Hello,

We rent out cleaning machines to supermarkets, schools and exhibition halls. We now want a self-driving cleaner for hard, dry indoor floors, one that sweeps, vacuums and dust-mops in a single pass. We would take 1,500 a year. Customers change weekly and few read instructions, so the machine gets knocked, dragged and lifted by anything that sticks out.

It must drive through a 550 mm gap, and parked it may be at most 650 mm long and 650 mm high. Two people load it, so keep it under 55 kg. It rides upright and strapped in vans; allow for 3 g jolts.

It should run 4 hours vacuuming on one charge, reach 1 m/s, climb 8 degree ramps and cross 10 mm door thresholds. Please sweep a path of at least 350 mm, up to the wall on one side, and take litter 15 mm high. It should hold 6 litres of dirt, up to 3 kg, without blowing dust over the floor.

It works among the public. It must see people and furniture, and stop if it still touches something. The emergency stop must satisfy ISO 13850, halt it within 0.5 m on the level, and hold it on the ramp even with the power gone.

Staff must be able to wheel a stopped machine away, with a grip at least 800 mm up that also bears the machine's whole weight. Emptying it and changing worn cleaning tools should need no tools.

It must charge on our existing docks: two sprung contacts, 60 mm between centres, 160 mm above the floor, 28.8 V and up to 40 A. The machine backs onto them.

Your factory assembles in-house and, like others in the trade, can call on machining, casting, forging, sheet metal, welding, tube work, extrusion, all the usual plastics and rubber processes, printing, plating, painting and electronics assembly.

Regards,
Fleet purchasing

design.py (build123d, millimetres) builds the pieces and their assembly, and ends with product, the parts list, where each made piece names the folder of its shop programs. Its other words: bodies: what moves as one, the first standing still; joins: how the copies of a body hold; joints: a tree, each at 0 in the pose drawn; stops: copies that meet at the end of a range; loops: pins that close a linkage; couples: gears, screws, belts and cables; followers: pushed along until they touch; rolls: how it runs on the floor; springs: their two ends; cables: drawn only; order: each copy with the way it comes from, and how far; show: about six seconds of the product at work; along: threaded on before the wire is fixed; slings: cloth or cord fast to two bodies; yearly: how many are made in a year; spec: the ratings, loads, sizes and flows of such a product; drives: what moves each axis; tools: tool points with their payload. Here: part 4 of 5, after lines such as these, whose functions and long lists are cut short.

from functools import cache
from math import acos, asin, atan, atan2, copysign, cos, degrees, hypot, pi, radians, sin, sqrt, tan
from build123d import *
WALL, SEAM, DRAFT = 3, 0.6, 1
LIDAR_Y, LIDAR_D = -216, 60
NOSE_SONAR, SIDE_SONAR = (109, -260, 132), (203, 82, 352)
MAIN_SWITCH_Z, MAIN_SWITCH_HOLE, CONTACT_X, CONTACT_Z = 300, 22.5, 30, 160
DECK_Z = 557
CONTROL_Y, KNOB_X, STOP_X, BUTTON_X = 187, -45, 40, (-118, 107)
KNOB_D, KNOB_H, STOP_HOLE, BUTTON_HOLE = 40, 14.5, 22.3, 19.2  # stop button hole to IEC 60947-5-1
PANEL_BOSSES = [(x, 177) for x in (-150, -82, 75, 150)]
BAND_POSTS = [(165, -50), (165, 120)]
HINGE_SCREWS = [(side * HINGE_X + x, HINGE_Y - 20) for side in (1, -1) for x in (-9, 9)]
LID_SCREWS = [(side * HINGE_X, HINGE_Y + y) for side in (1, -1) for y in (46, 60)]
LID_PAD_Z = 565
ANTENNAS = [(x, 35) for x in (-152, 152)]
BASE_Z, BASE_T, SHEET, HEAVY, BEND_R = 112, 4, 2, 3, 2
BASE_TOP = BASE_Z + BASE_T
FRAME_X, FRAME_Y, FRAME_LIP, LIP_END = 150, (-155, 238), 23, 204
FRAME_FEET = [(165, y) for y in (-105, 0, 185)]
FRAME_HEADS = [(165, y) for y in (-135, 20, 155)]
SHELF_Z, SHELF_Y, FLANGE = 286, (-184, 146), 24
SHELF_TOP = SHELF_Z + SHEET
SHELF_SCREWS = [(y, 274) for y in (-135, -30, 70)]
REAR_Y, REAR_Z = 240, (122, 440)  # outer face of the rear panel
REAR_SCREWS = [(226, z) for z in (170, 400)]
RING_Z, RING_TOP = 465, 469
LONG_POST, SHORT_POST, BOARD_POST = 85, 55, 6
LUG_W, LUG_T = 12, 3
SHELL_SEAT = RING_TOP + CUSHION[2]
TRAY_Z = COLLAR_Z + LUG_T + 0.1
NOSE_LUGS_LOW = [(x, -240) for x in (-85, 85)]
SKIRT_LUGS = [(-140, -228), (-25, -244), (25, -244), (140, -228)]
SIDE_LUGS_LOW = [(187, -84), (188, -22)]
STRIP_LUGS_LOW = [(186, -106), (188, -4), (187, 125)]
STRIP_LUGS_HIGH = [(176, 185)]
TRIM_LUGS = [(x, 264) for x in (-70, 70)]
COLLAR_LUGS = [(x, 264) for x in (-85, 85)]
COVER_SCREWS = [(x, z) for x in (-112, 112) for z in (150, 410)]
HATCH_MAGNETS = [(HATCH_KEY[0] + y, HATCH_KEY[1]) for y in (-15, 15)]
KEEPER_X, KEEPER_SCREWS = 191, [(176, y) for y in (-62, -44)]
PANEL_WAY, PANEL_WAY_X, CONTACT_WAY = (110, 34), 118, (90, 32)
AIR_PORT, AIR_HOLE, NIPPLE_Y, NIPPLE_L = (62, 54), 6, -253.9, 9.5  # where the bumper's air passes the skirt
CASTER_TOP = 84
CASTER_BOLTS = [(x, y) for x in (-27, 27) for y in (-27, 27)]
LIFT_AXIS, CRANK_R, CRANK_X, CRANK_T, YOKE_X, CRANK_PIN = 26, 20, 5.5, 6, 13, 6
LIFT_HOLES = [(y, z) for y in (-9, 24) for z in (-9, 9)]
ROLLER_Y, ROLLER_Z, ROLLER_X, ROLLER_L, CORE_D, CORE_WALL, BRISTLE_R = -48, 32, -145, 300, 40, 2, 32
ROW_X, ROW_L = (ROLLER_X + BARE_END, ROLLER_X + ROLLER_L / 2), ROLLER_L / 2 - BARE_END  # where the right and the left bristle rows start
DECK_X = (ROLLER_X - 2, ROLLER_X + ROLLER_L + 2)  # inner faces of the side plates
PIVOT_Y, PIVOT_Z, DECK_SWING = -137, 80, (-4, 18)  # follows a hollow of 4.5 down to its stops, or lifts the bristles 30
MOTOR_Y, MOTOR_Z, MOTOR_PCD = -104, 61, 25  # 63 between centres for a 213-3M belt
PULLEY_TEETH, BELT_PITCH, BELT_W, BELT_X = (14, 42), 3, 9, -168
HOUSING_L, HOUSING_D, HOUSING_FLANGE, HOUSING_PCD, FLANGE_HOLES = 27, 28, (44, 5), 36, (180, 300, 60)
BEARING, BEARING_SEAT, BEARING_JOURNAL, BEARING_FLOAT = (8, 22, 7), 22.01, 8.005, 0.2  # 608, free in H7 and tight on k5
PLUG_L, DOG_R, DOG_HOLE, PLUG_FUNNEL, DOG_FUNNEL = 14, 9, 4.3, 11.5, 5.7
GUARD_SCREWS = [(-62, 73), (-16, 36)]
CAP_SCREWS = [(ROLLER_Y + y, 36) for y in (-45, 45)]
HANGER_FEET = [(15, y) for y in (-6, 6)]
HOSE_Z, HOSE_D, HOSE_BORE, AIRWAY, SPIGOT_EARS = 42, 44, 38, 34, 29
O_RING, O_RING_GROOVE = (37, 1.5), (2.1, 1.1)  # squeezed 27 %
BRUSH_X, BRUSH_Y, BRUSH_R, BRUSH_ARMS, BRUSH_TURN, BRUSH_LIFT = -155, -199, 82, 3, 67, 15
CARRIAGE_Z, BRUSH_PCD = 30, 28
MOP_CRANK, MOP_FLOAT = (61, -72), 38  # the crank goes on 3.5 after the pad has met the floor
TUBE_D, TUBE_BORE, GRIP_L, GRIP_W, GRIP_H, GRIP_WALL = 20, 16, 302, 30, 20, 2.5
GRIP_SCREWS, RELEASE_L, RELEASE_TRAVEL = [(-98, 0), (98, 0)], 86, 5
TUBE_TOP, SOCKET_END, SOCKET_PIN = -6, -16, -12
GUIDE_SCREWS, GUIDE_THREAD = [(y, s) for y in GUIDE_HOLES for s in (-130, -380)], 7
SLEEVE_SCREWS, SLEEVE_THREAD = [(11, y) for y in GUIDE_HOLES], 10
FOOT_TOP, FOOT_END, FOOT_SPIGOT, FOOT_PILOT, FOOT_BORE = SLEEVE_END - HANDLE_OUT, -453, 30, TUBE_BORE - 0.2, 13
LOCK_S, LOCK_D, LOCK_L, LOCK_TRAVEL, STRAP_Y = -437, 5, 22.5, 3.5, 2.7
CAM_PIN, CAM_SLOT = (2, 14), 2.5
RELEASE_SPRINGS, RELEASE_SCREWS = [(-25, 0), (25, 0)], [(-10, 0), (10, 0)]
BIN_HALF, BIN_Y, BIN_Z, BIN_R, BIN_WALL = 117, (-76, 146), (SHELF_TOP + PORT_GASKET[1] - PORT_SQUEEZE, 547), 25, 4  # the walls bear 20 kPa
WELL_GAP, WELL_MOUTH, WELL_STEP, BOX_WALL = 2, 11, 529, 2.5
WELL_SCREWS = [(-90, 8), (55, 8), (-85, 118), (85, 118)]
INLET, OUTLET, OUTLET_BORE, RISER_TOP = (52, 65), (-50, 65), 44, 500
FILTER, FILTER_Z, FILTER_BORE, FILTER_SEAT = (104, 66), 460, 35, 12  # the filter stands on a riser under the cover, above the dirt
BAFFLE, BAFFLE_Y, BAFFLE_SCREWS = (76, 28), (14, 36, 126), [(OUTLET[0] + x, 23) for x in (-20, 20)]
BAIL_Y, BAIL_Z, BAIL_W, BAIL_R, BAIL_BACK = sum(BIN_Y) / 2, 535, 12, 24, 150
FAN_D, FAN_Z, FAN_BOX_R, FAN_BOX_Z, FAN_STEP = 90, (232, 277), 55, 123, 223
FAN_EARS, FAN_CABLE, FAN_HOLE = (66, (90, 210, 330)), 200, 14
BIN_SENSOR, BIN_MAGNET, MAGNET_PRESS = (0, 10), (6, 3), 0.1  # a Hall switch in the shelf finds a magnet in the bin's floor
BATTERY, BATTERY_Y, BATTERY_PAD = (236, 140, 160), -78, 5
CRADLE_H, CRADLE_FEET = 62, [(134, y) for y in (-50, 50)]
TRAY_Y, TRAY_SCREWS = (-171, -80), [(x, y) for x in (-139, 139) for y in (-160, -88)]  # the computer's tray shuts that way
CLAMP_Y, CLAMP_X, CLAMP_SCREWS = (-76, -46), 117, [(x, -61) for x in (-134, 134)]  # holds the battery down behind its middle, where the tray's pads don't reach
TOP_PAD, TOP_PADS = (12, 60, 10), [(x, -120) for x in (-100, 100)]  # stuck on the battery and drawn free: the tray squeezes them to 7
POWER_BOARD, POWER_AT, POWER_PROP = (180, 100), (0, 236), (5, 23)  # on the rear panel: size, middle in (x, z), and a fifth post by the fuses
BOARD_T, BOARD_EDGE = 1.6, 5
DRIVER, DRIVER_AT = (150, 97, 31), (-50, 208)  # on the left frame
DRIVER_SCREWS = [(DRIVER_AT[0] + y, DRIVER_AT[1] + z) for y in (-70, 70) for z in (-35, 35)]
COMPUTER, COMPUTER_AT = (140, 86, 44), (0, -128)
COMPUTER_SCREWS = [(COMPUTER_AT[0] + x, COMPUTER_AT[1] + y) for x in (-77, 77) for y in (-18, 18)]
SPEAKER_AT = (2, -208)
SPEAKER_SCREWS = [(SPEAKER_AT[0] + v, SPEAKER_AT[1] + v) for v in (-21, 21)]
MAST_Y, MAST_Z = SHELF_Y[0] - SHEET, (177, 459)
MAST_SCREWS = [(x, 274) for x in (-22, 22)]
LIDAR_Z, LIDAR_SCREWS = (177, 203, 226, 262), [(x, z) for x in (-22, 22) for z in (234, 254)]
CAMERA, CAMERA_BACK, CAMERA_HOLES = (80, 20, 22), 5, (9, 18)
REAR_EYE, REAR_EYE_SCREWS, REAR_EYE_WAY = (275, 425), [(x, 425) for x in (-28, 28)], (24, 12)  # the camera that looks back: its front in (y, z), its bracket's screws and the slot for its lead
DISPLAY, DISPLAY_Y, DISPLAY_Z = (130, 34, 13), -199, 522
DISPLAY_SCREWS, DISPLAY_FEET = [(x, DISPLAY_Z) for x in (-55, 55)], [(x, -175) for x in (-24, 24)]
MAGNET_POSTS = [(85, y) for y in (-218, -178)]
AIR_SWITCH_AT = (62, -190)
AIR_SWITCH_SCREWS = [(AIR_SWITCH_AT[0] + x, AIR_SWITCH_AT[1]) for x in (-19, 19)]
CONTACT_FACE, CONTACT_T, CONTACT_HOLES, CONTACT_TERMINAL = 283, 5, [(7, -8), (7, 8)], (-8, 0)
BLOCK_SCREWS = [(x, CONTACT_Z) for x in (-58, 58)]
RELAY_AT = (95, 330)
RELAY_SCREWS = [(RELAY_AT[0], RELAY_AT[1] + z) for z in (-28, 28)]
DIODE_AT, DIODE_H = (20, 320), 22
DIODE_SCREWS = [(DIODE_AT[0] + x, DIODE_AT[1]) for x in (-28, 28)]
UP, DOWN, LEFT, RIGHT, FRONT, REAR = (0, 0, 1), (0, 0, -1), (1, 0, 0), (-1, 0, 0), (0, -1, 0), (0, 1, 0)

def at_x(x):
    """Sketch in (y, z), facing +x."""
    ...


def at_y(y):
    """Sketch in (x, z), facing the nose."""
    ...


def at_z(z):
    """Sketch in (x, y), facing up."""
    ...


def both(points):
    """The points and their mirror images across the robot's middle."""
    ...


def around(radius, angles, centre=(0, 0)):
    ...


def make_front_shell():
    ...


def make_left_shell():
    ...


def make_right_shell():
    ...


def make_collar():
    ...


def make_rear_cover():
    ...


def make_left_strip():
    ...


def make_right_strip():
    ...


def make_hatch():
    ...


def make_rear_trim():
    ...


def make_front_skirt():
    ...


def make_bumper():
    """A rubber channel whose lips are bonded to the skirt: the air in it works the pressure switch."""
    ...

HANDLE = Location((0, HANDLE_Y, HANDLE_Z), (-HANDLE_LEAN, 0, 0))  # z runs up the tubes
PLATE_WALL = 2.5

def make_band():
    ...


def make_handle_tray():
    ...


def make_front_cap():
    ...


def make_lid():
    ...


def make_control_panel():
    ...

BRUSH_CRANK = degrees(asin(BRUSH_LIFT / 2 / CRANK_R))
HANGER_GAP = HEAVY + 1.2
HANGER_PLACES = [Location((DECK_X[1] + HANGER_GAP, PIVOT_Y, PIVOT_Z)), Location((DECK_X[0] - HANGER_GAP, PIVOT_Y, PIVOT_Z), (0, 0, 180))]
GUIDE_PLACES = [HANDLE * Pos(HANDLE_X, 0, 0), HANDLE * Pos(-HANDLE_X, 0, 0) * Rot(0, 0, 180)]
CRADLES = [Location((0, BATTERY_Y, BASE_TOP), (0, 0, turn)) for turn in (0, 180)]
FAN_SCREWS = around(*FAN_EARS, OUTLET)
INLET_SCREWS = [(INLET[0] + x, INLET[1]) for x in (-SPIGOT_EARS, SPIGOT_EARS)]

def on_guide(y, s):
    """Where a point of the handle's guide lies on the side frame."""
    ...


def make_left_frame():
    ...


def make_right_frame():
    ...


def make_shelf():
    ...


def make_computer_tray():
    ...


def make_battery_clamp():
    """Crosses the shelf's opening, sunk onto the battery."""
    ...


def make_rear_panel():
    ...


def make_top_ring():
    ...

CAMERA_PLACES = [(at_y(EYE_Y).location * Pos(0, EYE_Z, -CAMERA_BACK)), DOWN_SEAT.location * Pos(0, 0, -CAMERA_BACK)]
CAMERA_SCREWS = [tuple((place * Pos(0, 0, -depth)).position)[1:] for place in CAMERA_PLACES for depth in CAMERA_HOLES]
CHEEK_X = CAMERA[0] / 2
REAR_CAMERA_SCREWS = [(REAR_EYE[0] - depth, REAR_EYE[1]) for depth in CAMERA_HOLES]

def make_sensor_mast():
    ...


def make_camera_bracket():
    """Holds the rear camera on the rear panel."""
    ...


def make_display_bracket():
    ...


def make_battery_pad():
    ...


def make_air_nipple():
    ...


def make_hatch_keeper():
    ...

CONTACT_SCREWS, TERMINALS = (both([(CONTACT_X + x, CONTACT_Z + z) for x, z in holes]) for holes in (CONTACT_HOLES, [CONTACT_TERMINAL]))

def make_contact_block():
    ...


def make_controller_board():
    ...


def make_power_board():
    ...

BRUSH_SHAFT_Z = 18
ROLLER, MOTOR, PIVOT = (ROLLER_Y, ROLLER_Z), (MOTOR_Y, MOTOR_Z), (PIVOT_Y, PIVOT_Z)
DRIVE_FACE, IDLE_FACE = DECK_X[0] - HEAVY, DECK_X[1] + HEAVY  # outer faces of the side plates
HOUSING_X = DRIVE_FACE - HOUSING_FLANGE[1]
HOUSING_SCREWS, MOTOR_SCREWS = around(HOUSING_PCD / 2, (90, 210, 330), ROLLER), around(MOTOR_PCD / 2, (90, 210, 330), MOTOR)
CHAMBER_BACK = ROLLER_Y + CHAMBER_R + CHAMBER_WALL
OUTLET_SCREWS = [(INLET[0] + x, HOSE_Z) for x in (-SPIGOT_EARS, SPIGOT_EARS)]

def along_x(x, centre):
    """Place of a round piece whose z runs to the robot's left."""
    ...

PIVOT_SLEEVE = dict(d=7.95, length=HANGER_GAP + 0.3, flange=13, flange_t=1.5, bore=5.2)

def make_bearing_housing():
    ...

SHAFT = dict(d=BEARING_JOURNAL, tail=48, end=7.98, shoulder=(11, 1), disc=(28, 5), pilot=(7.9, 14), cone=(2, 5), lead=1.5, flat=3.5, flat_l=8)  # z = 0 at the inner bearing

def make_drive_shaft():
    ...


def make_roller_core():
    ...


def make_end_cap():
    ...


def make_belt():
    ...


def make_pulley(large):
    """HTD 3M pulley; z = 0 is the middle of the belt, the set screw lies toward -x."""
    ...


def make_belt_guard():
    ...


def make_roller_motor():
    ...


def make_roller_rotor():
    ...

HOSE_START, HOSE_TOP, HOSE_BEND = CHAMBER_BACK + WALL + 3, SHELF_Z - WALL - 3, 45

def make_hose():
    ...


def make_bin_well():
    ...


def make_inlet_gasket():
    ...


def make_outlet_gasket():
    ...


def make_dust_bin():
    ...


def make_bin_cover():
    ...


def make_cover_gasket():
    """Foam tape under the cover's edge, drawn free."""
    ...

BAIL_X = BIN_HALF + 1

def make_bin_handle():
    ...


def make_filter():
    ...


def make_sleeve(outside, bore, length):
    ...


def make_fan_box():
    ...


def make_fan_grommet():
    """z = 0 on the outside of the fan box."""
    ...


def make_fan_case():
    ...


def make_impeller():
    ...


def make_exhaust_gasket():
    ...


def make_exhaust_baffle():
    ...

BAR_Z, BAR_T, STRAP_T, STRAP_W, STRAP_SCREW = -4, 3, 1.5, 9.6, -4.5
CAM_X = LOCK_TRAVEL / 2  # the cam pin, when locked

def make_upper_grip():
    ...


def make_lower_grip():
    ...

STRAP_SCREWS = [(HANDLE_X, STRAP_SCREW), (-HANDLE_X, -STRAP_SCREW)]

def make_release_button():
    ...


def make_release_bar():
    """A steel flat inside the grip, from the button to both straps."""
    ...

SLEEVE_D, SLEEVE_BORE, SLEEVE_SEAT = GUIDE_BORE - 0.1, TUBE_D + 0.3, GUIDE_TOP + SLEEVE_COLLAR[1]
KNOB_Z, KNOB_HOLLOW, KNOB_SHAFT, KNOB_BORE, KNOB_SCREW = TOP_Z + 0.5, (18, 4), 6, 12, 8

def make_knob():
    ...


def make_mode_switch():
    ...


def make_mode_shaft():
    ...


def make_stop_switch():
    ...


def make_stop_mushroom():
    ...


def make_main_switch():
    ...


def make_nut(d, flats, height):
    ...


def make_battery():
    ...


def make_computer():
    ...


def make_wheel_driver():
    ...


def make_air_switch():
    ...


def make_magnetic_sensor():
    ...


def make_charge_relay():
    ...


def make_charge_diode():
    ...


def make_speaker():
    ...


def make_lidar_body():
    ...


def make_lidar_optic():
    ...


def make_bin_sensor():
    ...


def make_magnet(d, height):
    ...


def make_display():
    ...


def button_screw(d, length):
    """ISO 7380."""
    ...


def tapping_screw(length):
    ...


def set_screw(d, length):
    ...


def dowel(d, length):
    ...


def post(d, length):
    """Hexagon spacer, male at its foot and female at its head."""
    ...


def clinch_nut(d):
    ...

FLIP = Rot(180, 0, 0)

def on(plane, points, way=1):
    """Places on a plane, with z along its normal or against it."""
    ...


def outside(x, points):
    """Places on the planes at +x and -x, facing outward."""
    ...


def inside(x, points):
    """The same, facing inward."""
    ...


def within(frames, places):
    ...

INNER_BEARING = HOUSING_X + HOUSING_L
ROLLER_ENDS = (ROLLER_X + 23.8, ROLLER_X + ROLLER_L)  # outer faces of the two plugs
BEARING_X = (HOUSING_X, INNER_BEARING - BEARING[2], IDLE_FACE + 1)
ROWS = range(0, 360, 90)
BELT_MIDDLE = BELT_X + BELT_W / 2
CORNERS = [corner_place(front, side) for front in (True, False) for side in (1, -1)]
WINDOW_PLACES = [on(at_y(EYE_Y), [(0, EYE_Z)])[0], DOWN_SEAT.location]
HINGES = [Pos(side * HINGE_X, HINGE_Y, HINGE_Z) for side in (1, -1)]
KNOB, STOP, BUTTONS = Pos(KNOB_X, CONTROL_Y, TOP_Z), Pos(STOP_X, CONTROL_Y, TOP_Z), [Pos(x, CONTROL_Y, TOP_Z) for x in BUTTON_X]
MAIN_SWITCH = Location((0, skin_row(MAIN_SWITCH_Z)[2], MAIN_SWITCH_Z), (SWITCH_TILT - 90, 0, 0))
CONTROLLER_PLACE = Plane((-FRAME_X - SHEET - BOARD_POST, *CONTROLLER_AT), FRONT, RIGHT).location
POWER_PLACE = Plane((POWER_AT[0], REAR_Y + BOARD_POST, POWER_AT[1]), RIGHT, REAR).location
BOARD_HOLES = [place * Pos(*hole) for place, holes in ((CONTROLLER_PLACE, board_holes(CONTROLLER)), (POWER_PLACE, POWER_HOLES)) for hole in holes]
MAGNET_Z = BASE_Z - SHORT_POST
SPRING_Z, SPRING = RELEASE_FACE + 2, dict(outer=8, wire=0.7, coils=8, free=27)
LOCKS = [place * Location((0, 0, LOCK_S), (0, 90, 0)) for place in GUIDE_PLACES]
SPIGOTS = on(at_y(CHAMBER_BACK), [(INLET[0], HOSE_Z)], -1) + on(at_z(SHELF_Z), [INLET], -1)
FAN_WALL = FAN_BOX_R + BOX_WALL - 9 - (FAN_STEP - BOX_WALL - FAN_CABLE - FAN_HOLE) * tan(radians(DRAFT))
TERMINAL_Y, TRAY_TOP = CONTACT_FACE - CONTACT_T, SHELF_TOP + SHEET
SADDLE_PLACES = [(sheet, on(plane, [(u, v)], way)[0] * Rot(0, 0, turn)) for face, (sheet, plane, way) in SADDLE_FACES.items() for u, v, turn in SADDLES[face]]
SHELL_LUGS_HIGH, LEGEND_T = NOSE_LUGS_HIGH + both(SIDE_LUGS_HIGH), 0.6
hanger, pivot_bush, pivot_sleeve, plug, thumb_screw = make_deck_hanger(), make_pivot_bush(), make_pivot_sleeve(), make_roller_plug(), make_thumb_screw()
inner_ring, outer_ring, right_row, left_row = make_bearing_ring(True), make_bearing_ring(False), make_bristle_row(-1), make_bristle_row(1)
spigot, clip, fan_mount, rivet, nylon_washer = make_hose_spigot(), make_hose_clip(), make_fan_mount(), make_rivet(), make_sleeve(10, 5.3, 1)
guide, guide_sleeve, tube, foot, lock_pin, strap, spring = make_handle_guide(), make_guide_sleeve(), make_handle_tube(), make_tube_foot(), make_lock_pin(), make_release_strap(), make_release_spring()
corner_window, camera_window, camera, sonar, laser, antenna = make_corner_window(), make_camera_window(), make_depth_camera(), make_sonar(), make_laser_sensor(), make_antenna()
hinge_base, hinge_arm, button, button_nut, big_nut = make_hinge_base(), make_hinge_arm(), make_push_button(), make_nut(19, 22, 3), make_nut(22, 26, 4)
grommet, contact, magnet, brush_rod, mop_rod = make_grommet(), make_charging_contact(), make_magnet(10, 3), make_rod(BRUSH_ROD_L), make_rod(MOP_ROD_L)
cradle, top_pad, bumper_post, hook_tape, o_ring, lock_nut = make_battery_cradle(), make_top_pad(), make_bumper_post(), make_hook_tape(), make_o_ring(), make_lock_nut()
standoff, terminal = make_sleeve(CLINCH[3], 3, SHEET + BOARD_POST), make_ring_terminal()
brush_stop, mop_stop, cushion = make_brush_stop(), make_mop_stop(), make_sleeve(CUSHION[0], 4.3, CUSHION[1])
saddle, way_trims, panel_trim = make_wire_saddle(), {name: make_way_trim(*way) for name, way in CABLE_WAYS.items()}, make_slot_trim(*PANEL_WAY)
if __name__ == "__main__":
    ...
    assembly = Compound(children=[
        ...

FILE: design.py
        *[place * button_screw(4, 8) for place in within(HANGER_PLACES, on(at_z(BASE_Z - PIVOT_Z - HEAVY), HANGER_FEET, -1))],  # Hanger screw
        *[place * pivot_bush for place in within(HANGER_PLACES, on(at_x(HEAVY + 1 - HANGER_GAP), [(0, 0)], -1))],  # Pivot bush
        *[place * pivot_sleeve for place in within(HANGER_PLACES, on(at_x(-PIVOT_SLEEVE["length"] - PIVOT_SLEEVE["flange_t"]), [(0, 0)]))],  # Pivot sleeve
        *[place * button_screw(5, 16) for place in within(HANGER_PLACES, on(at_x(-PIVOT_SLEEVE["length"] - PIVOT_SLEEVE["flange_t"]), [(0, 0)], -1))],  # Pivot screw
        *[place * lock_nut for place in within(HANGER_PLACES, on(at_x(HEAVY), [(0, 0)]))],  # Pivot nut
        along_x(HOUSING_X, ROLLER) * make_bearing_housing(),  # Bearing housing-1
        *[place * button_screw(3, 8) for place in on(at_x(HOUSING_X), HOUSING_SCREWS, -1)],  # Housing screw
        *[along_x(x, ROLLER) * outer_ring for x in BEARING_X],  # Bearing outer ring
        *[along_x(x, ROLLER) * inner_ring for x in BEARING_X],  # Bearing inner ring
        along_x(INNER_BEARING, ROLLER) * make_drive_shaft(),  # Drive shaft-1
        *[along_x(INNER_BEARING + SHAFT["shoulder"][1], (ROLLER_Y + y, ROLLER_Z)) * dowel(4, 12) for y in (-DOG_R, DOG_R)],  # Drive dog
        along_x(HOUSING_X - 3, ROLLER) * make_sleeve(11, 8.1, 3),  # Pulley spacer-1
        along_x(HOUSING_X + BEARING[2], ROLLER) * make_sleeve(11, 8.1, HOUSING_L - 2 * BEARING[2]),  # Bearing spacer-1
        along_x(BELT_MIDDLE, ROLLER) * make_pulley(True),  # Roller pulley-1
        Pos(BELT_X - 4, ROLLER_Y, ROLLER_Z + SHAFT["flat"] + 6) * set_screw(3, 6),  # Roller pulley set screw-1
        along_x(ROLLER_X, ROLLER) * make_roller_core(),  # Roller core-1
        *[along_x(x, ROLLER) * turn * plug for x, turn in zip(ROLLER_ENDS, (Location(), FLIP))],  # Roller plug
        *[along_x(ROW_X[0], ROLLER) * Rot(0, 0, angle) * right_row for angle in ROWS],  # Right bristle row
        *[along_x(ROW_X[1], ROLLER) * Rot(0, 0, angle - 90) * left_row for angle in ROWS],  # Left bristle row
        along_x(BEARING_X[2] + BEARING[2] - 26, ROLLER) * dowel(8, 26),  # Stub axle-1
        along_x(ROLLER_ENDS[1], ROLLER) * make_sleeve(11, 8.1, 6),  # Roller spacer-1
        on(at_x(IDLE_FACE), [ROLLER])[0] * make_end_cap(),  # End cap-1
        *[place * thumb_screw for place in on(at_x(IDLE_FACE + WALL), CAP_SCREWS)],  # Thumb screw
        along_x(DECK_X[0], MOTOR) * make_roller_motor(),  # Roller motor-1
        along_x(DECK_X[0], MOTOR) * make_roller_rotor(),  # Roller rotor-1
        *[place * button_screw(3, 8) for place in on(at_x(DRIVE_FACE), MOTOR_SCREWS, -1)],  # Roller motor screw
        along_x(BELT_MIDDLE, MOTOR) * make_pulley(False),  # Motor pulley-1
        Pos(BELT_X + BELT_W + 4, MOTOR_Y, MOTOR_Z + 7) * set_screw(3, 5),  # Motor pulley set screw-1
        make_belt(),  # Belt-1
        make_belt_guard(),  # Belt guard-1
        *[place * button_screw(3, 6) for place in on(at_x(DRIVE_FACE - WALL), GUARD_SCREWS, -1)],  # Guard screw

        *[place * spigot for place in SPIGOTS],  # Hose spigot
        *[place * Pos(0, 0, O_RING_GROOVE[1] / 2) * o_ring for place in SPIGOTS],  # Spigot O-ring
        *[place * button_screw(3, 6) for place in on(at_y(CHAMBER_BACK + WALL), OUTLET_SCREWS, -1)],  # Spigot screw
        *[place * button_screw(3, 8) for place in on(at_z(SHELF_Z - WALL), INLET_SCREWS, -1)],  # Inlet screw
        make_hose(),  # Suction hose-1
        *[place * clip for place in on(at_y(HOSE_START + 9), [(INLET[0], HOSE_Z)]) + on(at_z(HOSE_TOP - 9), [INLET])],  # Hose clip
        Pos(*OUTLET) * make_fan_box(),  # Fan box-1
        *[place * button_screw(4, 8) for place in on(at_z(SHELF_Z - WALL), FAN_SCREWS, -1)],  # Fan box screw
        Plane((OUTLET[0], OUTLET[1] + FAN_WALL, FAN_CABLE), RIGHT, REAR).location * make_fan_grommet(),  # Fan grommet-1
        *[place * fan_mount for place in on(at_z(FAN_STEP), [OUTLET]) + on(at_z(SHELF_Z), [OUTLET], -1)],  # Fan mount
        Pos(*OUTLET) * make_fan_case(),  # Fan motor-1
        Pos(*OUTLET) * make_impeller(),  # Fan impeller-1
        Pos(*OUTLET, FAN_BOX_Z + BOX_WALL) * make_sleeve(88.6, 56, 45),  # Muffler foam-1
        Pos(*OUTLET, BASE_TOP) * make_exhaust_gasket(),  # Exhaust gasket-1
        make_exhaust_baffle(),  # Exhaust baffle-1
        *[place * button_screw(4, 6) for place in on(at_z(BASE_Z - SHEET), BAFFLE_SCREWS, -1)],  # Baffle screw
        make_bin_well(),  # Bin well-1
        *[place * button_screw(4, 8) for place in on(at_z(SHELF_TOP + WALL), WELL_SCREWS)],  # Well screw
        Pos(*INLET, SHELF_TOP) * make_inlet_gasket(),  # Inlet gasket-1
        Pos(*OUTLET, SHELF_TOP) * make_outlet_gasket(),  # Outlet gasket-1
        make_dust_bin(),  # Dust bin-1
        Pos(*BIN_SENSOR, BIN_Z[0]) * make_magnet(*BIN_MAGNET),  # Bin magnet-1

        Pos(*OUTLET, FILTER_Z) * make_filter(),  # Filter-1
        Pos(*OUTLET, FILTER_Z + 5) * make_sleeve(FILTER[0] + 10, FILTER[0] - 0.4, FILTER[1] - 10),  # Prefilter-1
        make_bin_cover(),  # Bin cover-1
        make_cover_gasket(),  # Cover gasket-1
        make_bin_handle(),  # Bin handle-1
        *[place * rivet for place in outside(BAIL_X + HEAVY + 0.2, [(BAIL_Y, BAIL_Z)])],  # Bin rivet
        *[place * nylon_washer for place in outside(BIN_HALF - 0.05, [(BAIL_Y, BAIL_Z)])],  # Bin washer

        make_left_frame(),  # Left frame-1
        make_right_frame(),  # Right frame-1
        *[place * button_screw(5, 8) for place in on(at_z(BASE_TOP + SHEET), both(FRAME_FEET))],  # Frame screw
        *[place * clinch_nut(5) for place in on(at_z(RING_Z - SHEET), both(FRAME_HEADS), -1)],  # Frame nut
        make_shelf(),  # Shelf-1
        *[place * clinch_nut(5) for place in inside(FRAME_X - SHEET, SHELF_SCREWS)],  # Shelf nut
        *[place * clinch_nut(4) for place in on(at_z(SHELF_Z), WELL_SCREWS + TRAY_SCREWS, -1) + on(at_z(SHELF_TOP), FAN_SCREWS) + on(at_y(SHELF_Y[0] + SHEET), MAST_SCREWS, -1) + on(at_z(SHELF_Z), CLAMP_SCREWS, -1)],  # Shelf fitting nut
        *[place * clinch_nut(3) for place in on(at_z(SHELF_TOP), INLET_SCREWS)],  # Inlet nut
        *[place * button_screw(5, 8) for place in outside(FRAME_X + SHEET, SHELF_SCREWS)],  # Shelf screw
        make_rear_panel(),  # Rear panel-1
        *[place * clinch_nut(5) for place in inside(FRAME_X - SHEET, REAR_SCREWS)],  # Rear panel nut
        *[place * clinch_nut(4) for place in on(at_y(REAR_Y - SHEET), COVER_SCREWS + BLOCK_SCREWS) + on(at_y(REAR_Y), RELAY_SCREWS + DIODE_SCREWS, -1) + on(at_y(REAR_Y - SHEET), REAR_EYE_SCREWS)],  # Rear fitting nut
        *[place * button_screw(5, 8) for place in outside(FRAME_X + SHEET, REAR_SCREWS)],  # Rear panel screw
        make_top_ring(),  # Top ring-1
        *[place * button_screw(5, 8) for place in on(at_z(RING_TOP), both(FRAME_HEADS))],  # Ring screw
        *[place * post(4, LONG_POST) for place in on(at_z(RING_TOP), both(BAND_POSTS))],  # Band post
        *[place * post(4, SHORT_POST) for place in on(at_z(RING_TOP), COLLAR_LUGS) + on(at_z(BASE_Z), MAGNET_POSTS, -1)],  # Short post
        make_sensor_mast(),  # Sensor mast-1
        *[place * clinch_nut(4) for place in on(at_z(RING_Z - SHEET), DISPLAY_FEET, -1)],  # Mast nut
        *[place * button_screw(4, 6) for place in on(at_y(MAST_Y), MAST_SCREWS)],  # Mast screw
        make_display_bracket(),  # Display bracket-1
        *[place * button_screw(4, 10) for place in on(at_z(RING_TOP + SHEET), DISPLAY_FEET)],  # Display foot screw
        *[at_x(x).location * way_trims["Rear"] for x in (FRAME_X, -FRAME_X - SHEET)],  # Rear edge trim
        at_x(-FRAME_X - SHEET).location * way_trims["Upper"],  # Upper edge trim-1
        at_x(-FRAME_X - SHEET).location * way_trims["Front"],  # Front edge trim-1
        at_x(-FRAME_X - SHEET).location * way_trims["Lower"],  # Lower edge trim-1
        *[place * Rot(0, 0, 90) * panel_trim for place in on(at_y(REAR_Y), both([(PANEL_WAY_X, POWER_AT[1])]))],  # Panel edge trim
        *[place * saddle for _, place in SADDLE_PLACES],  # Wire saddle
        make_hatch_keeper(),  # Hatch keeper-1
        *[place * button_screw(4, 6) for place in on(at_z(BASE_Z - SHEET), KEEPER_SCREWS, -1)],  # Keeper screw

        Pos(0, BATTERY_Y, BASE_TOP) * make_battery_pad(),  # Battery pad-1
        Pos(0, BATTERY_Y, BASE_TOP + BATTERY_PAD) * make_battery(),  # Battery-1
        *[place * cradle for place in CRADLES],  # Battery cradle
        *[place * button_screw(4, 6) for place in within(CRADLES, on(at_z(SHEET), CRADLE_FEET))],  # Cradle screw
        make_battery_clamp(),  # Battery clamp-1
        *[place * button_screw(4, 6) for place in on(at_z(TRAY_TOP), CLAMP_SCREWS)],  # Clamp screw
        make_computer_tray(),  # Computer tray-1
        *[place * top_pad for place in on(at_z(BASE_TOP + BATTERY_PAD + BATTERY[2]), TOP_PADS)],  # Top pad
        *[place * clinch_nut(4) for place in on(at_z(SHELF_TOP), COMPUTER_SCREWS, -1)],  # Computer nut
        *[place * button_screw(4, 6) for place in on(at_z(TRAY_TOP), TRAY_SCREWS)],  # Computer tray screw
        CONTROLLER_PLACE * make_controller_board(),  # Controller board-1
        POWER_PLACE * make_power_board(),  # Power board-1
        *[place * Pos(0, 0, -BOARD_POST - SHEET) * standoff for place in BOARD_HOLES],  # Board post
        *[place * Pos(0, 0, BOARD_T) * button_screw(3, 6) for place in BOARD_HOLES],  # Board screw
        on(at_x(FRAME_X + SHEET), [DRIVER_AT])[0] * make_wheel_driver(),  # Wheel driver-1
        *[place * button_screw(4, 6) for place in on(at_x(FRAME_X + SHEET + 2), DRIVER_SCREWS)],  # Driver screw
        *[place * clinch_nut(4) for place in on(at_x(FRAME_X), DRIVER_SCREWS, -1)],  # Driver nut
        Pos(*COMPUTER_AT, TRAY_TOP) * make_computer(),  # Computer-1
        *[place * button_screw(4, 6) for place in on(at_z(TRAY_TOP + 2), COMPUTER_SCREWS)],  # Computer screw
        Pos(*SPEAKER_AT, BASE_TOP) * make_speaker(),  # Speaker-1
        *[place * button_screw(3, 6) for place in on(at_z(BASE_TOP + 2), SPEAKER_SCREWS)],  # Speaker screw
        Pos(*BIN_SENSOR, SHELF_TOP + 1) * make_bin_sensor(),  # Bin sensor-1
        *[Pos(*BIN_SENSOR, z) * make_nut(8, 13, 4) for z in (SHELF_Z - 4, SHELF_TOP)],  # Sensor nut
        Pos(*AIR_SWITCH_AT, BASE_TOP) * make_air_switch(),  # Bumper switch-1
        *[place * button_screw(4, 6) for place in on(at_z(BASE_TOP + 2), AIR_SWITCH_SCREWS)],  # Bumper switch screw
        Location((MAGNET_POSTS[0][0], sum(y for _, y in MAGNET_POSTS) / 2, MAGNET_Z), (180, 0, 90)) * make_magnetic_sensor(),  # Magnetic sensor-1
        *[place * button_screw(4, 8) for place in on(at_z(MAGNET_Z - 2), MAGNET_POSTS, -1)],  # Magnetic sensor screw
        on(at_y(REAR_Y - SHEET), [RELAY_AT])[0] * Rot(0, 0, 90) * make_charge_relay(),  # Charge relay-1
        on(at_y(REAR_Y - SHEET), [DIODE_AT])[0] * make_charge_diode(),  # Charge diode-1
        *[place * button_screw(4, 6) for place in on(at_y(REAR_Y - SHEET - 2), RELAY_SCREWS + DIODE_SCREWS)],  # Relay screw
        make_contact_block(),  # Contact block-1
        *[place * button_screw(4, 8) for place in on(at_y(REAR_Y + WALL), BLOCK_SCREWS, -1)],  # Block screw
        *[place * Rot(0, 0, turn) * contact for place, turn in zip(on(at_y(CONTACT_FACE), both([(CONTACT_X, CONTACT_Z)])), (0, 180))],  # Charging contact
        *[place * button_screw(4, 8) for place in on(at_y(TERMINAL_Y - WALL), CONTACT_SCREWS)],  # Contact screw
        *[place * terminal for place in on(at_y(TERMINAL_Y), TERMINALS)],  # Ring terminal
        *[place * button_screw(4, 6) for place in on(at_y(TERMINAL_Y - 1), TERMINALS)],  # Terminal screw
        Pos(0, LIDAR_Y, 0) * make_lidar_body(),  # Lidar-1
        Pos(0, LIDAR_Y, 0) * make_lidar_optic(),  # Lidar window-1
        *[place * button_screw(3, 8) for place in on(at_y(MAST_Y + SHEET), LIDAR_SCREWS, -1)],  # Lidar screw
        make_camera_bracket(),  # Camera bracket-1
        *[place * button_screw(4, 6) for place in on(at_y(REAR_Y + SHEET), REAR_EYE_SCREWS, -1)],  # Camera bracket screw
        *[place * camera for place in CAMERA_PLACES + on(at_y(REAR_EYE[0]), [(0, REAR_EYE[1])], -1)],  # Depth camera
        *[place * button_screw(3, 8) for place in outside(CHEEK_X + SHEET, CAMERA_SCREWS) + outside(CHEEK_X + SHEET, REAR_CAMERA_SCREWS)],  # Camera screw
        on(at_y(DISPLAY_Y), [(0, DISPLAY_Z)])[0] * make_display(),  # LED display-1
        *[place * button_screw(3, 8) for place in on(at_y(DISPLAY_Y + SHEET), DISPLAY_SCREWS, -1)],  # Display screw

        make_front_skirt(),  # Front skirt-1
        make_bumper(),  # Bumper-1
        on(at_y(NIPPLE_Y), [AIR_PORT], -1)[0] * make_air_nipple(),  # Air nipple-1
        make_left_strip(),  # Left strip-1
        make_right_strip(),  # Right strip-1
        make_rear_trim(),  # Rear trim-1
        make_hatch(),  # Hatch-1
        *[place * magnet for place in on(at_x(KEEPER_X), HATCH_MAGNETS)],  # Hatch magnet
        *[place * button_screw(4, 8) for place in on(at_z(BASE_TOP + LUG_T), SKIRT_LUGS + both(STRIP_LUGS_LOW))],  # Skirt screw
        *[place * button_screw(4, 8) for place in on(at_z(RING_TOP + LUG_T), TRIM_LUGS + both(STRIP_LUGS_HIGH))],  # Trim screw
        make_front_shell(),  # Front shell-1
        make_left_shell(),  # Left shell-1
        make_right_shell(),  # Right shell-1
        *[place * button_screw(4, 8) for place in on(at_z(BASE_Z - LUG_T), NOSE_LUGS_LOW + both(SIDE_LUGS_LOW), -1)],  # Lower shell screw
        *[place * cushion for place in on(at_z(RING_TOP), SHELL_LUGS_HIGH)],  # Shell cushion
        *[place * button_screw(4, 10) for place in on(at_z(SHELL_SEAT + LUG_T), SHELL_LUGS_HIGH)],  # Upper shell screw
        make_collar(),  # Collar-1
        make_handle_tray(),  # Handle tray-1
        *[place * button_screw(4, 12) for place in on(at_z(TRAY_Z + WALL), COLLAR_LUGS)],  # Tray screw
        make_rear_cover(),  # Rear cover-1
        *[place * button_screw(4, 8) for place in on(at_y(REAR_Y + WALL), COVER_SCREWS, -1)],  # Cover screw
        MAIN_SWITCH * make_main_switch(),  # Main switch-1
        MAIN_SWITCH * Pos(0, 0, -WALL - 4.05) * big_nut,  # Main switch nut-1
        *[place * corner_window for place in CORNERS],  # Corner window
        *[place * laser for place in CORNERS],  # Laser sensor
        *[place * camera_window for place in WINDOW_PLACES],  # Camera window
        *[place * sonar for place in on(at_y(NOSE_SONAR[1]), both([NOSE_SONAR[::2]]))],  # Nose sonar
        *[place * sonar for place in outside(SIDE_SONAR[0], [SIDE_SONAR[1:]])],  # Side sonar

        make_band(),  # Band-1
        *[place * button_screw(4, 8) for place in on(at_z(DECK_Z), both(BAND_POSTS))],  # Band screw
        *[place * antenna for place in on(at_z(DECK_Z), ANTENNAS)],  # Antenna
        make_front_cap(),  # Front cap-1
        make_lid(),  # Lid-1
        *[place * hinge_base for place in HINGES],  # Hinge base
        *[place * hinge_arm for place in HINGES],  # Hinge arm
        *[place * tapping_screw(9.5) for place in on(at_z(DECK_Z + 2), HINGE_SCREWS)],  # Hinge screw
        *[place * tapping_screw(9.5) for place in on(at_z(LID_PAD_Z - 2), LID_SCREWS, -1)],  # Lid screw
        make_control_panel(),  # Control panel-1
        *[place * tapping_screw(13) for place in on(at_z(DECK_Z - WALL), PANEL_BOSSES, -1)],  # Panel screw
        KNOB * make_mode_switch(),  # Mode switch-1
        KNOB * make_mode_shaft(),  # Mode switch shaft-1
        KNOB * make_nut(10, 14, 2),  # Mode switch nut-1
        Pos(KNOB_X, CONTROL_Y, KNOB_Z) * make_knob(),  # Knob-1
        on(at_y(CONTROL_Y + 18), [(KNOB_X, KNOB_Z + KNOB_SCREW)], -1)[0] * set_screw(4, 16),  # Knob set screw-1
        STOP * make_sleeve(54, STOP_HOLE, LEGEND_T),  # Legend disc-1
        STOP * make_stop_switch(),  # Stop switch-1
        STOP * make_stop_mushroom(),  # Stop button-1
        STOP * Pos(0, 0, -PLATE_WALL - 4) * big_nut,  # Stop switch nut-1
        *[place * button for place in BUTTONS],  # Push button
        *[place * Pos(0, 0, -PLATE_WALL - 3) * button_nut for place in BUTTONS],  # Button nut

        *[place * guide for place in GUIDE_PLACES],  # Handle guide
        *[place * button_screw(4, 6) for place in outside(FRAME_X + SHEET, [on_guide(*screw) for screw in GUIDE_SCREWS])],  # Guide screw
        *[place * guide_sleeve for place in GUIDE_PLACES],  # Guide sleeve
        *[place * button_screw(4, 12) for place in within(GUIDE_PLACES, on(at_z(SLEEVE_SEAT), SLEEVE_SCREWS))],  # Sleeve screw
        *[place * tube for place in GUIDE_PLACES],  # Handle tube
        *[place * foot for place in GUIDE_PLACES],  # Tube foot
        *[place * dowel(3, TUBE_D) for place in within(GUIDE_PLACES, on(at_x(-TUBE_D / 2), [(0, FOOT_TOP + FOOT_SPIGOT / 2)]))],  # Foot pin
        *[place * dowel(3, 24) for place in within(GUIDE_PLACES, on(at_x(-12), [(0, SOCKET_PIN)]))],  # Grip pin
        HANDLE * make_lower_grip(),  # Lower grip-1
        HANDLE * make_upper_grip(),  # Upper grip-1
        *[HANDLE * place * tapping_screw(9.5) for place in on(at_z(-GRIP_WALL), GRIP_SCREWS, -1)],  # Grip screw
        HANDLE * make_release_bar(),  # Release bar-1
        HANDLE * make_release_button(),  # Release button-1
        *[HANDLE * place * tapping_screw(9.5) for place in on(at_z(BAR_Z + BAR_T), RELEASE_SCREWS)],  # Release screw
        *[HANDLE * place * spring for place in on(at_z(SPRING_Z), RELEASE_SPRINGS)],  # Release spring
        *[place * strap for place in GUIDE_PLACES],  # Release strap
        *[HANDLE * place * button_screw(3, 6) for place in on(at_z(BAR_Z + BAR_T), STRAP_SCREWS)],  # Strap screw
        *[HANDLE * place * clinch_nut(3) for place in on(at_z(BAR_Z - STRAP_T), STRAP_SCREWS, -1)],  # Strap nut
        *[place * lock_pin for place in LOCKS],  # Lock pin
        *[place * dowel(*CAM_PIN) for place in within(GUIDE_PLACES, on(at_y(-LOCK_D / 2), [(CAM_X, LOCK_S)], -1))],  # Cam pin
    ])


# ---------------------------------------------------------------- product

def made(material, finish, *names):
    return {name: {"folder": name.lower().replace(" ", "_"), "material": material, "finish": finish} for name in names}


def standard(size, *names):
    return {name: {"bought": size} for name in names}


def locked(size, *names):
    """A nylon patch to DIN 267-28 holds against shaking; an adhesive one would craze the covers."""
    return standard(size + " with nylon patch", *names)


def bought(what, finish, material, grams, *threads, **more):
    return {"bought": what, "finish": finish, "material": material, "grams": grams, **({"threads": list(threads)} if threads else {}), **more}


PITCH = {3: 0.5, 4: 0.7, 5: 0.8, 8: 1, 10: 0.75, 19: 1, 22: 1}


def tapped(d, place, depth, male=False):
    """A thread that runs from a place against its z."""
    return {"male": male, "d": d, "pitch": PITCH[d], "from": point(place), "to": point(place * Pos(0, 0, -depth))}


def point(place):
    return [round(v, 3) for v in place.position]


def direction(place, axis=(0, 0, 1)):
    return [round(v, 5) for v in (place * Pos(*axis)).position - place.position]


def spacer(d, length, grams):
    return bought(f"hexagon spacer M{d} x {length}, male and female", "zinc steel", "free-cutting steel 11SMnPb30", grams, tapped(d, Pos(), d, True), tapped(d, Pos(0, 0, length), min(10, length - 0.8)))


def copies(name, *span):
    """copies("Pin", 4) are the first four; copies("Pin", 3, 4) the third and the fourth."""
    first, last = span if len(span) > 1 else (1, span[0])
    return [f"{name}-{k}" for k in range(first, last + 1)]


def put(names, way=UP, travel=60, **more):
    return {"put": [names] if isinstance(names, str) else names, "from": list(way), "travel": travel, **more}


def lay(names, *path):
    return {"put": [names] if isinstance(names, str) else names, "path": [list(move) for move in path]}


def group(name, first, *steps):
    return {"group": name, "steps": [{"put": [first] if isinstance(first, str) else first}, *steps]}


def sides(name, count, travel=20, first=1):
    """Screws from the left and from the right."""
    return [put(copies(name, first, first + count - 1), LEFT, travel), put(copies(name, first + count, first + 2 * count - 1), RIGHT, travel)]


def hinge(name, on, moves, at, axis, **more):
    return {"name": name, "type": "hinge", "on": on, "moves": moves, "at": [round(v, 3) for v in at], "axis": list(axis), **more}


def slide(name, on, moves, at, axis, travel, back=0, **more):
    return {**hinge(name, on, moves, at, axis, **more), "type": "slide", "range": [-back, travel]}


HUB_MOTOR = "brushless hub motor 5.5 inch 24 V 150 W with tyre, spring-applied brake 6 N m, Hall sensors and 1024-line encoder"
CASTER_UNIT = "twin-wheel swivel caster 63 mm with top plate"
LIFT_MOTOR = "worm gear motor 370, 24 V 6 W, 10 rpm, self-locking, with Hall encoder"
BRUSH_MOTOR = "planetary gear motor 36 mm, 24 V 10 W, 51:1, with Hall encoder"
ROLLER_MOTOR = "brushless motor 42 mm, 24 V 50 W 3000 rpm, with built-in driver and Hall encoder"
FAN = "brushless suction fan motor 24 V 350 W 20 kPa, with built-in driver, speed encoder and thermal cut-out"
LIDAR = "2D lidar 360 degrees, 5 V 2 W"
TORQUE_HINGE = "gooseneck torque hinge 1 N m"
MODE_SWITCH = "rotary switch, 4 positions with detent, 24 V 0.3 A"
STOP_SWITCH = "emergency stop button 22 mm, latching, 2 NC contacts 24 V 3 A"
ZINC, BLACK, WHITE = "zinc steel", "#232325 plastic", "#f2f3f7 plastic"

PIECES = {
    **made("PC-ABS", WHITE, "Front shell", "Left shell", "Right shell", "Collar", "Rear cover"),
    **made("PC-ABS", BLACK, "Left strip", "Right strip", "Rear trim", "Front skirt", "Hatch", "Handle tray", "Front cap", "Lid", "Control panel", "Mop bar"),
    **made("PC", "#0b0b0d plastic", "Band", "Camera window"),  # smoked: the display shines through the band
    **made("PC", "#dcdee4 plastic", "Corner window"),  # a grade that passes infrared
    **made("PC-ABS", "#1f8fd0 plastic", "Release button"),
    **made("ABS", BLACK, "Belt guard", "Hose spigot", "Bin well"),
    **made("ABS V0", BLACK, "Contact block", "Fan box"),
    **made("PP", "#8c9096 plastic", "Dust bin"),
    **made("ABS", "#8c9096 plastic", "Bin cover"),
    **made("PA6-GF30", BLACK, "End cap", "Upper grip", "Lower grip"),
    **made("PA6", BLACK, "Brush hub"),
    **made("acetal (POM)", BLACK, "Guide sleeve", "Sole plate"),
    **made("brass C360", "brass", "Tube foot"),
    **made("rubber EPDM", "black rubber", "Bumper", "Fan mount", "Sealing lip", "Front flap"),
    **made("foam", "black foam", "Battery pad", "Top pad", "Inlet gasket", "Outlet gasket", "Exhaust gasket"),
    **made("felt", "#3a3c40 felt", "Mop pad"),
    **made("structural steel S355", ZINC, "Base plate"),
    **made("mild steel S235", ZINC, "Release bar", "Top ring", "Caster bracket", "Axle cap", "Crank", "Brush carriage", "Mop yoke", "Drive plate", "Lever plate", "Deck hanger"),
    **made("galvanised steel DX51D", ZINC, "Left frame", "Right frame", "Shelf", "Rear panel", "Sensor mast", "Display bracket", "Battery cradle", "Battery clamp", "Camera bracket", "Computer tray", "Hatch keeper", "Lift bracket", "Exhaust baffle"),
    **made("stainless steel 304", "stainless steel", "Release strap", "Bin handle", "Release spring"),
    **made("stainless steel 303", "stainless steel", "Drive shaft", "Pivot sleeve", "Lock pin"),
    **made("aluminium 6061-T6", "aluminium", "Axle block", "Bearing housing", "Roller plug", "Knob", "Bumper post"),
    **made("aluminium 6063-T6", "black anodised aluminium", "Brush chamber", "Roller core", "Handle guide"),
    **made("aluminium 6082-T6", "black anodised aluminium", "Handle tube"),
    **made("aluminium 6063-T6", "aluminium", "Brush stop", "Mop stop"),
    **made("aluminium 5052-H32", "black anodised aluminium", "Mop carrier"),
    **made("copper", "nickel", "Charging contact"),
    **made("FR4", "green plastic", "Controller board", "Power board"),

    "Hub stator": bought(HUB_MOTOR, "steel", "steel C45", 1750),
    "Hub rotor": bought(HUB_MOTOR, "black paint", "aluminium A380", 1050),
    "Tyre": bought(HUB_MOTOR, "black rubber", "rubber", 350),
    "Caster plate": bought(CASTER_UNIT, ZINC, "mild steel S235", 190, *[tapped(5, place, 5) for place in on(at_z(CASTER_TOP), CASTER_BOLTS)]),
    "Caster fork": bought(CASTER_UNIT, "black paint", "mild steel S235", 280),
    "Caster wheel": bought(CASTER_UNIT, BLACK, "PA6", 75),  # its tread is polyurethane
    "Lift motor": bought(LIFT_MOTOR, ZINC, "zinc", 165, *[tapped(3, place, 7) for place in on(at_x(0), LIFT_HOLES)]),
    "Lift shaft": bought(LIFT_MOTOR, "steel", "steel C45", 5),
    "Brush motor": bought(BRUSH_MOTOR, ZINC, "mild steel S235", 290, *[tapped(3, place, 7) for place in on(at_z(0), around(BRUSH_PCD / 2, (0, 120, 240)), -1)]),
    "Brush shaft": bought(BRUSH_MOTOR, "steel", "steel C45", 8, tapped(4, Pos(0, 0, BRUSH_SHAFT_Z) * FLIP, 10)),
    "Roller motor": bought(ROLLER_MOTOR, "black paint", "aluminium A380", 340, *[tapped(3, place, 6.5) for place in on(at_z(0), around(MOTOR_PCD / 2, FLANGE_HOLES), -1)]),
    "Roller rotor": bought(ROLLER_MOTOR, "steel", "steel C45", 140),
    "Fan motor": bought(FAN, "aluminium", "aluminium A380", 520),
    "Fan impeller": bought(FAN, "aluminium", "aluminium 5052-H32", 60),
    "Linear bushing": bought("flanged linear ball bushing LMK10L", "steel", "bearing steel 100Cr6", 100),
    "Mop bushing": bought("flanged oil-free plain bushing 10 x 55, with the holes of LMK10L", "brass", "phosphor bronze", 120),  # a snag on the mop's end would dent a ball bushing
    "Brush rod": bought("hardened linear shaft 10 g6 x 85, one end tapped M5, one with a hexagon socket", "chrome", "hardened shaft steel", 51, tapped(5, FLIP, 12)),
    "Mop rod": bought("hardened linear shaft 10 g6 x 165, one end tapped M5, one with a hexagon socket", "chrome", "hardened shaft steel", 100, tapped(5, FLIP, 12)),
    "Pivot bush": bought("flanged plain bush 8 x 10 x 4", "#d8c890 plastic", "acetal (POM)", 0.4),
    "Bearing outer ring": {"bought": "BEARING 608"},
    "Bearing inner ring": {"bought": "BEARING 608"},
    "Pulley spacer": bought("spacer 8 x 11 x 3", ZINC, "mild steel S235", 1),
    "Bearing spacer": bought("spacer 8 x 11 x 13", ZINC, "mild steel S235", 4.4),
    "Roller spacer": bought("spacer 8 x 11 x 6", ZINC, "mild steel S235", 2.1),
    "Roller pulley": bought("timing pulley HTD 3M, 42 teeth, bore 8", "aluminium", "aluminium 6061-T6", 39, tapped(3, Location((-10, 0, -8.5), (0, -90, 0)), 6)),
    "Motor pulley": bought("timing pulley HTD 3M, 14 teeth, bore 5", "aluminium", "aluminium 6061-T6", 6, tapped(3, Location((-8, 0, 8.5), (0, -90, 0)), 5.5)),
    "Belt": bought("toothed belt HTD 213-3M, 9 wide, 3 mm pitch", "black rubber", "rubber CR", 5),
    "Left bristle row": bought("nylon strip brush, 12 high", "#30343a plastic", "PA6", 4),
    "Right bristle row": bought("nylon strip brush, 12 high", "#30343a plastic", "PA6", 4),
    "Bristle tuft": bought("nylon bristle tuft", "#161616 plastic", "PA6", 0.5),
    "Thumb screw": bought("knurled thumb screw M4 x 8", ZINC, "free-cutting steel 11SMnPb30", 8, tapped(4, Pos(), 8, True)),
    "Hub screw": bought("knurled thumb screw M4 x 10, flat head 16 x 3", ZINC, "free-cutting steel 11SMnPb30", 5.7, tapped(4, Pos(), 10, True)),
    "Suction hose": bought("spiral suction hose, bore 38", "#55585c plastic", "TPU", 95),
    "Grommet": bought("open snap-in rubber grommet for a hole of 22", "black rubber", "rubber EPDM", 2.3),
    "Fan grommet": bought("split rubber grommet for a hole of 14, three cables", "black rubber", "rubber EPDM", 1.1),
    **{f"{name} edge trim": bought(f"rubber edge protector for sheet of 2, {length} long", "black rubber", "rubber EPDM", round(length / 120, 1))
       for name, length in (("Rear", 343), ("Upper", 223), ("Front", 134), ("Lower", 114), ("Panel", 259))},
    "Wire saddle": bought("self-adhesive wire saddle 17 x 18", "#e8e8e8 plastic", "PA6", 1.1),
    "Air nipple": bought("hose nipple for a tube of 4", "#e8e8e8 plastic", "PA6", 0.2),
    "Hook tape": bought("self-adhesive hook tape 16 wide", BLACK, "PA6", 3),
    "Cover gasket": bought("self-adhesive soft foam tape 4 x 3", "black foam", "foam", 1),
    "Shell cushion": bought("self-adhesive rubber washer 4.3 x 12 x 2.6, 40 Shore A", "black rubber", "rubber EPDM", 0.3),
    "Ring terminal": bought("ring terminal M4 for 6 mm2, bent 90 degrees", "nickel", "copper", 2),
    "Hose clip": bought("worm-drive hose clip 32 to 50", "stainless steel", "stainless steel 304", 11),

    "Muffler foam": bought("acoustic foam ring", "#3c3c3c foam", "foam", 5),
    "Filter": bought("pleated cartridge filter H13, 105 x 66, 0.15 m2, with soft end caps", "white paper", "TPU", 95),
    "Prefilter": bought("foam prefilter sleeve", "#4a6f9c foam", "foam", 5),
    "Battery": bought("LiFePO4 battery 25.6 V 30 Ah with protection board, 60 A fuse, thermistor and carrying handle", "#2a2d33 plastic", "ABS V0", 7500),
    "Wheel driver": bought("dual hub motor servo driver 24 V, 15 A rated and 30 A peak a wheel, CAN, with terminals for the brakes", "black anodised aluminium", "aluminium 6063-T6", 430),
    "Computer": bought("navigation computer module 12 V 18 W with Wi-Fi, 4G, USB and CAN", "black anodised aluminium", "aluminium 6063-T6", 620),
    "Speaker": bought("speaker 50 mm, 4 ohm 5 W", BLACK, "mild steel S235", 70),
    "Bin sensor": bought("Hall proximity switch M8, 5 V, either pole, 10 mT", "nickel", "brass C360", 15, tapped(8, Pos(0, 0, 5), 25, True)),
    "Bumper switch": bought("air-pressure wave switch 24 V 0.1 A", BLACK, "ABS", 20),
    "Magnetic sensor": bought("magnetic strip sensor 5 V", BLACK, "ABS", 15),
    "Charge relay": bought("power relay 28 V coil, 80 A", BLACK, "PBT-GF30", 110),
    "Charge diode": bought("ideal diode module 60 V 50 A", "black anodised aluminium", "aluminium 6063-T6", 55),
    "Lidar": bought(LIDAR, BLACK, "PC", 130, *[tapped(3, place, 7) for place in on(at_y(LIDAR_D / 2), LIDAR_SCREWS, -1)]),
    "Lidar window": bought(LIDAR, "#2e9cc4 plastic", "PC", 40),
    "Depth camera": bought("colour and depth camera, USB 5 V 2.5 W", BLACK, "aluminium 6063-T6", 60, *[tapped(3, place, 7) for place in outside(CHEEK_X, [(0, -z) for z in CAMERA_HOLES])]),
    "LED display": bought("LED dot matrix module 32 x 8, 5 V 2 W", BLACK, "FR4", 55, *[tapped(3, place, 7) for place in on(at_z(0), [(x, 0) for x, _ in DISPLAY_SCREWS], -1)]),
    "Nose sonar": bought("ultrasonic sensor 5 V in rubber grommet, white", WHITE, "silicone", 9),
    "Side sonar": bought("ultrasonic sensor 5 V in rubber grommet, black", BLACK, "silicone", 9),
    "Laser sensor": bought("time-of-flight laser sensor 5 V", BLACK, "PC", 2),
    "Antenna": bought("self-adhesive film antenna, Wi-Fi and 4G", "#111111 plastic", "PET", 2),
    "Hinge base": bought(TORQUE_HINGE, "black paint", "zinc", 18),
    "Hinge arm": bought(TORQUE_HINGE, "black paint", "zinc", 42),
    "Mode switch": bought(MODE_SWITCH, BLACK, "PBT-GF30", 18, tapped(10, Pos(0, 0, 4), 4 + PLATE_WALL, True)),
    "Mode switch shaft": bought(MODE_SWITCH, "steel", "stainless steel 303", 4),
    "Mode switch nut": bought("panel nut M10 x 0.75", "nickel", "brass C360", 1.5, tapped(10, Pos(0, 0, 2), 2)),
    "Stop switch": bought(STOP_SWITCH, "#b9bcc0 plastic", "PA6-GF30", 32, tapped(22, Pos(), 14, True)),
    "Stop button": bought(STOP_SWITCH, "#c3161c plastic", "PC", 8),
    "Legend disc": bought("emergency stop legend disc 54 mm", "#f2e21a plastic", "PVC", 1.5),
    "Push button": bought("push button switch 19 mm, 24 V 2 A", "stainless steel", "stainless steel 304", 22, tapped(19, Pos(), 14, True)),
    "Button nut": bought("panel nut M19 x 1", "nickel", "brass C360", 3.5, tapped(19, Pos(0, 0, 3), 3)),
    "Main switch": bought("round rocker switch 22 mm, on-off-on, 24 V 5 A", BLACK, "PA6", 14, tapped(22, Pos(), 14, True)),
    **{name: bought("panel nut M22 x 1", BLACK, "PA6-GF30", 1.2, tapped(22, Pos(0, 0, 4), 4)) for name in ("Stop switch nut", "Main switch nut")},
    "Strap nut": bought("self-clinching nut M3, hardened stainless steel, for stainless sheet", "stainless steel", "stainless steel 420", 0.3, tapped(3, Pos(0, 0, 1.5), 2.4)),
    "Band post": spacer(4, LONG_POST, 27), "Short post": spacer(4, SHORT_POST, 17),

    **locked("ISO4762 M6x16", "Axle block screw"),
    **locked("ISO4762 M6x25", "Axle cap screw"),  # tightened to 3 N m
    **locked("ISO7380 M6x16", "Bumper post screw"),
    **locked("ISO4762 M4x10", "Bushing screw"),
    **locked("ISO7380 M5x8", "Caster screw", "Frame screw", "Shelf screw", "Rear panel screw", "Ring screw"),
    **locked("ISO7380 M5x10", "Caster foot screw"),
    **locked("ISO7380 M5x12", "Rod screw"),
    **standard("ISO7380 M5x16", "Pivot screw"), **standard("ISO7040 M5", "Pivot nut"),
    **locked("ISO10642 M3x10", "Sole screw"),
    **locked("ISO7380 M4x6", "Lift foot screw", "Mast screw", "Keeper screw", "Cradle screw", "Clamp screw", "Camera bracket screw", "Computer tray screw", "Driver screw", "Computer screw", "Bumper switch screw", "Relay screw",
             "Guide screw", "Terminal screw", "Baffle screw"),
    **locked("ISO7380 M4x8", "Hanger screw", "Yoke screw", "Well screw", "Fan box screw", "Block screw", "Contact screw", "Magnetic sensor screw", "Skirt screw", "Trim screw",
             "Lower shell screw", "Cover screw", "Band screw"),
    **locked("ISO7380 M4x10", "Chamber screw", "Display foot screw", "Upper shell screw"),
    **locked("ISO7380 M4x12", "Tray screw", "Sleeve screw"),
    **locked("ISO7380 M3x6", "Guard screw", "Board screw", "Speaker screw", "Spigot screw", "Strap screw"),
    **locked("ISO7380 M3x8", "Inlet screw", "Lift motor screw", "Brush motor screw", "Housing screw", "Roller motor screw", "Lidar screw", "Camera screw", "Display screw"),
    **standard("TAPPING 3.5x9.5", "Hinge screw", "Lid screw", "Grip screw", "Release screw"),
    **standard("TAPPING 3.5x13", "Mop screw", "Panel screw"),
    **locked("ISO4026 M3x4", "Crank set screw"), **locked("ISO4026 M3x5", "Motor pulley set screw"), **locked("ISO4026 M3x6", "Roller pulley set screw"),
    **locked("ISO4026 M4x16", "Knob set screw"),
    **standard("ISO2338 6x12", "Crank pin"), **standard("ISO2338 4x12", "Drive dog"), **standard("ISO2338 8x26", "Stub axle"),
    **standard("ISO2338 3x20", "Foot pin"), **standard("ISO2338 3x24", "Grip pin"), **standard("ISO2338 2x14", "Cam pin"),
    **standard("CLINCH M5", "Base nut", "Frame nut", "Shelf nut", "Rear panel nut"),
    **standard("CLINCH M4", "Yoke nut", "Cap nut", "Shelf fitting nut", "Rear fitting nut", "Mast nut", "Computer nut", "Driver nut"),
    **standard("CLINCH M3", "Inlet nut"), **standard("STANDOFF M3x8", "Board post"), **standard("ORING 37x1.5", "Spigot O-ring"),
    **standard("RIVET 5x8.5", "Bin rivet"), **standard("NYLON M5", "Bin washer"), **standard("MAGNET 10x3", "Hatch magnet"), **standard("MAGNET 6x3", "Bin magnet"), **standard("ISO4035 M8x1", "Sensor nut"),
}

LIFTS = ("brush crank", "mop crank", "deck crank")
BODIES = {
    "chassis": ["Base plate-1"],
    "left wheel": ["Hub rotor-1", "Tyre-1"], "right wheel": ["Hub rotor-2", "Tyre-2"],
    "caster": ["Caster fork-1"], "left caster wheel": ["Caster wheel-1"], "right caster wheel": ["Caster wheel-2"],
    **{name: [f"{piece}-{k}" for piece in ("Lift shaft", "Crank", "Crank set screw", "Crank pin")] for k, name in enumerate(LIFTS, 1)},
    "brush carriage": ["Brush carriage-1", "Brush motor-1", *copies("Brush rod", 2), *copies("Brush stop", 2), *copies("Rod screw", 2), *copies("Brush motor screw", 3)],
    "side brush": ["Brush shaft-1", "Brush hub-1", "Hub screw-1", *copies("Bristle tuft", 3)],
    "mop": ["Mop carrier-1", "Mop bar-1", "Mop pad-1", "Mop yoke-1", *copies("Mop rod", 2), *copies("Mop stop", 2), *copies("Rod screw", 3, 4), *copies("Yoke screw", 2), *copies("Yoke nut", 2),
            *copies("Mop screw", 4), *copies("Hook tape", 2)],
    "deck": ["Brush chamber-1", "Drive plate-1", "Lever plate-1", "Sole plate-1", "Sealing lip-1", "Front flap-1", "Bearing housing-1", "End cap-1", "Roller motor-1", "Belt-1", "Belt guard-1", "Hose spigot-1", "Hose clip-1",
             *copies("Chamber screw", 6), *copies("Sole screw", 4), *copies("Pivot bush", 2), *copies("Housing screw", 3), *copies("Bearing outer ring", 3), *copies("Thumb screw", 2),
             *copies("Roller motor screw", 3), *copies("Guard screw", 2), *copies("Spigot screw", 2), *copies("Cap nut", 2), "Spigot O-ring-1"],
    "roller": ["Drive shaft-1", "Bearing spacer-1", "Pulley spacer-1", "Roller pulley-1", "Roller pulley set screw-1", "Roller core-1", "Stub axle-1", "Roller spacer-1",
               *copies("Bearing inner ring", 3), *copies("Drive dog", 2), *copies("Roller plug", 2), *copies("Left bristle row", 4), *copies("Right bristle row", 4)],
    "roller rotor": ["Roller rotor-1", "Motor pulley-1", "Motor pulley set screw-1"],
    "impeller": ["Fan impeller-1"],
    "bin": ["Dust bin-1", "Bin magnet-1", "Filter-1", "Prefilter-1", "Bin cover-1", "Cover gasket-1", *copies("Bin rivet", 2), *copies("Bin washer", 2)],
    "bail": ["Bin handle-1"],
    "lid": ["Lid-1", *copies("Hinge arm", 2), *copies("Lid screw", 4)],
    "knob": ["Knob-1", "Mode switch shaft-1", "Knob set screw-1"],
    "stop button": ["Stop button-1"],
    "handle": ["Lower grip-1", "Upper grip-1", *copies("Handle tube", 2), *copies("Tube foot", 2), *copies("Foot pin", 2), *copies("Grip pin", 2), *copies("Grip screw", 2)],
    "release": ["Release bar-1", "Release button-1", *copies("Release screw", 2), *copies("Release strap", 2), *copies("Strap screw", 2), *copies("Strap nut", 2)],
    "left lock": ["Lock pin-1", "Cam pin-1"], "right lock": ["Lock pin-2", "Cam pin-2"],
}


def brush_crank_turn(rise):
    return round(BRUSH_CRANK + degrees(asin((rise - BRUSH_LIFT / 2) / CRANK_R)), 1)


def mop_crank_turn(drop):
    return round(MOP_CRANK[0] - degrees(asin(sin(radians(MOP_CRANK[0])) - drop / CRANK_R)), 1)
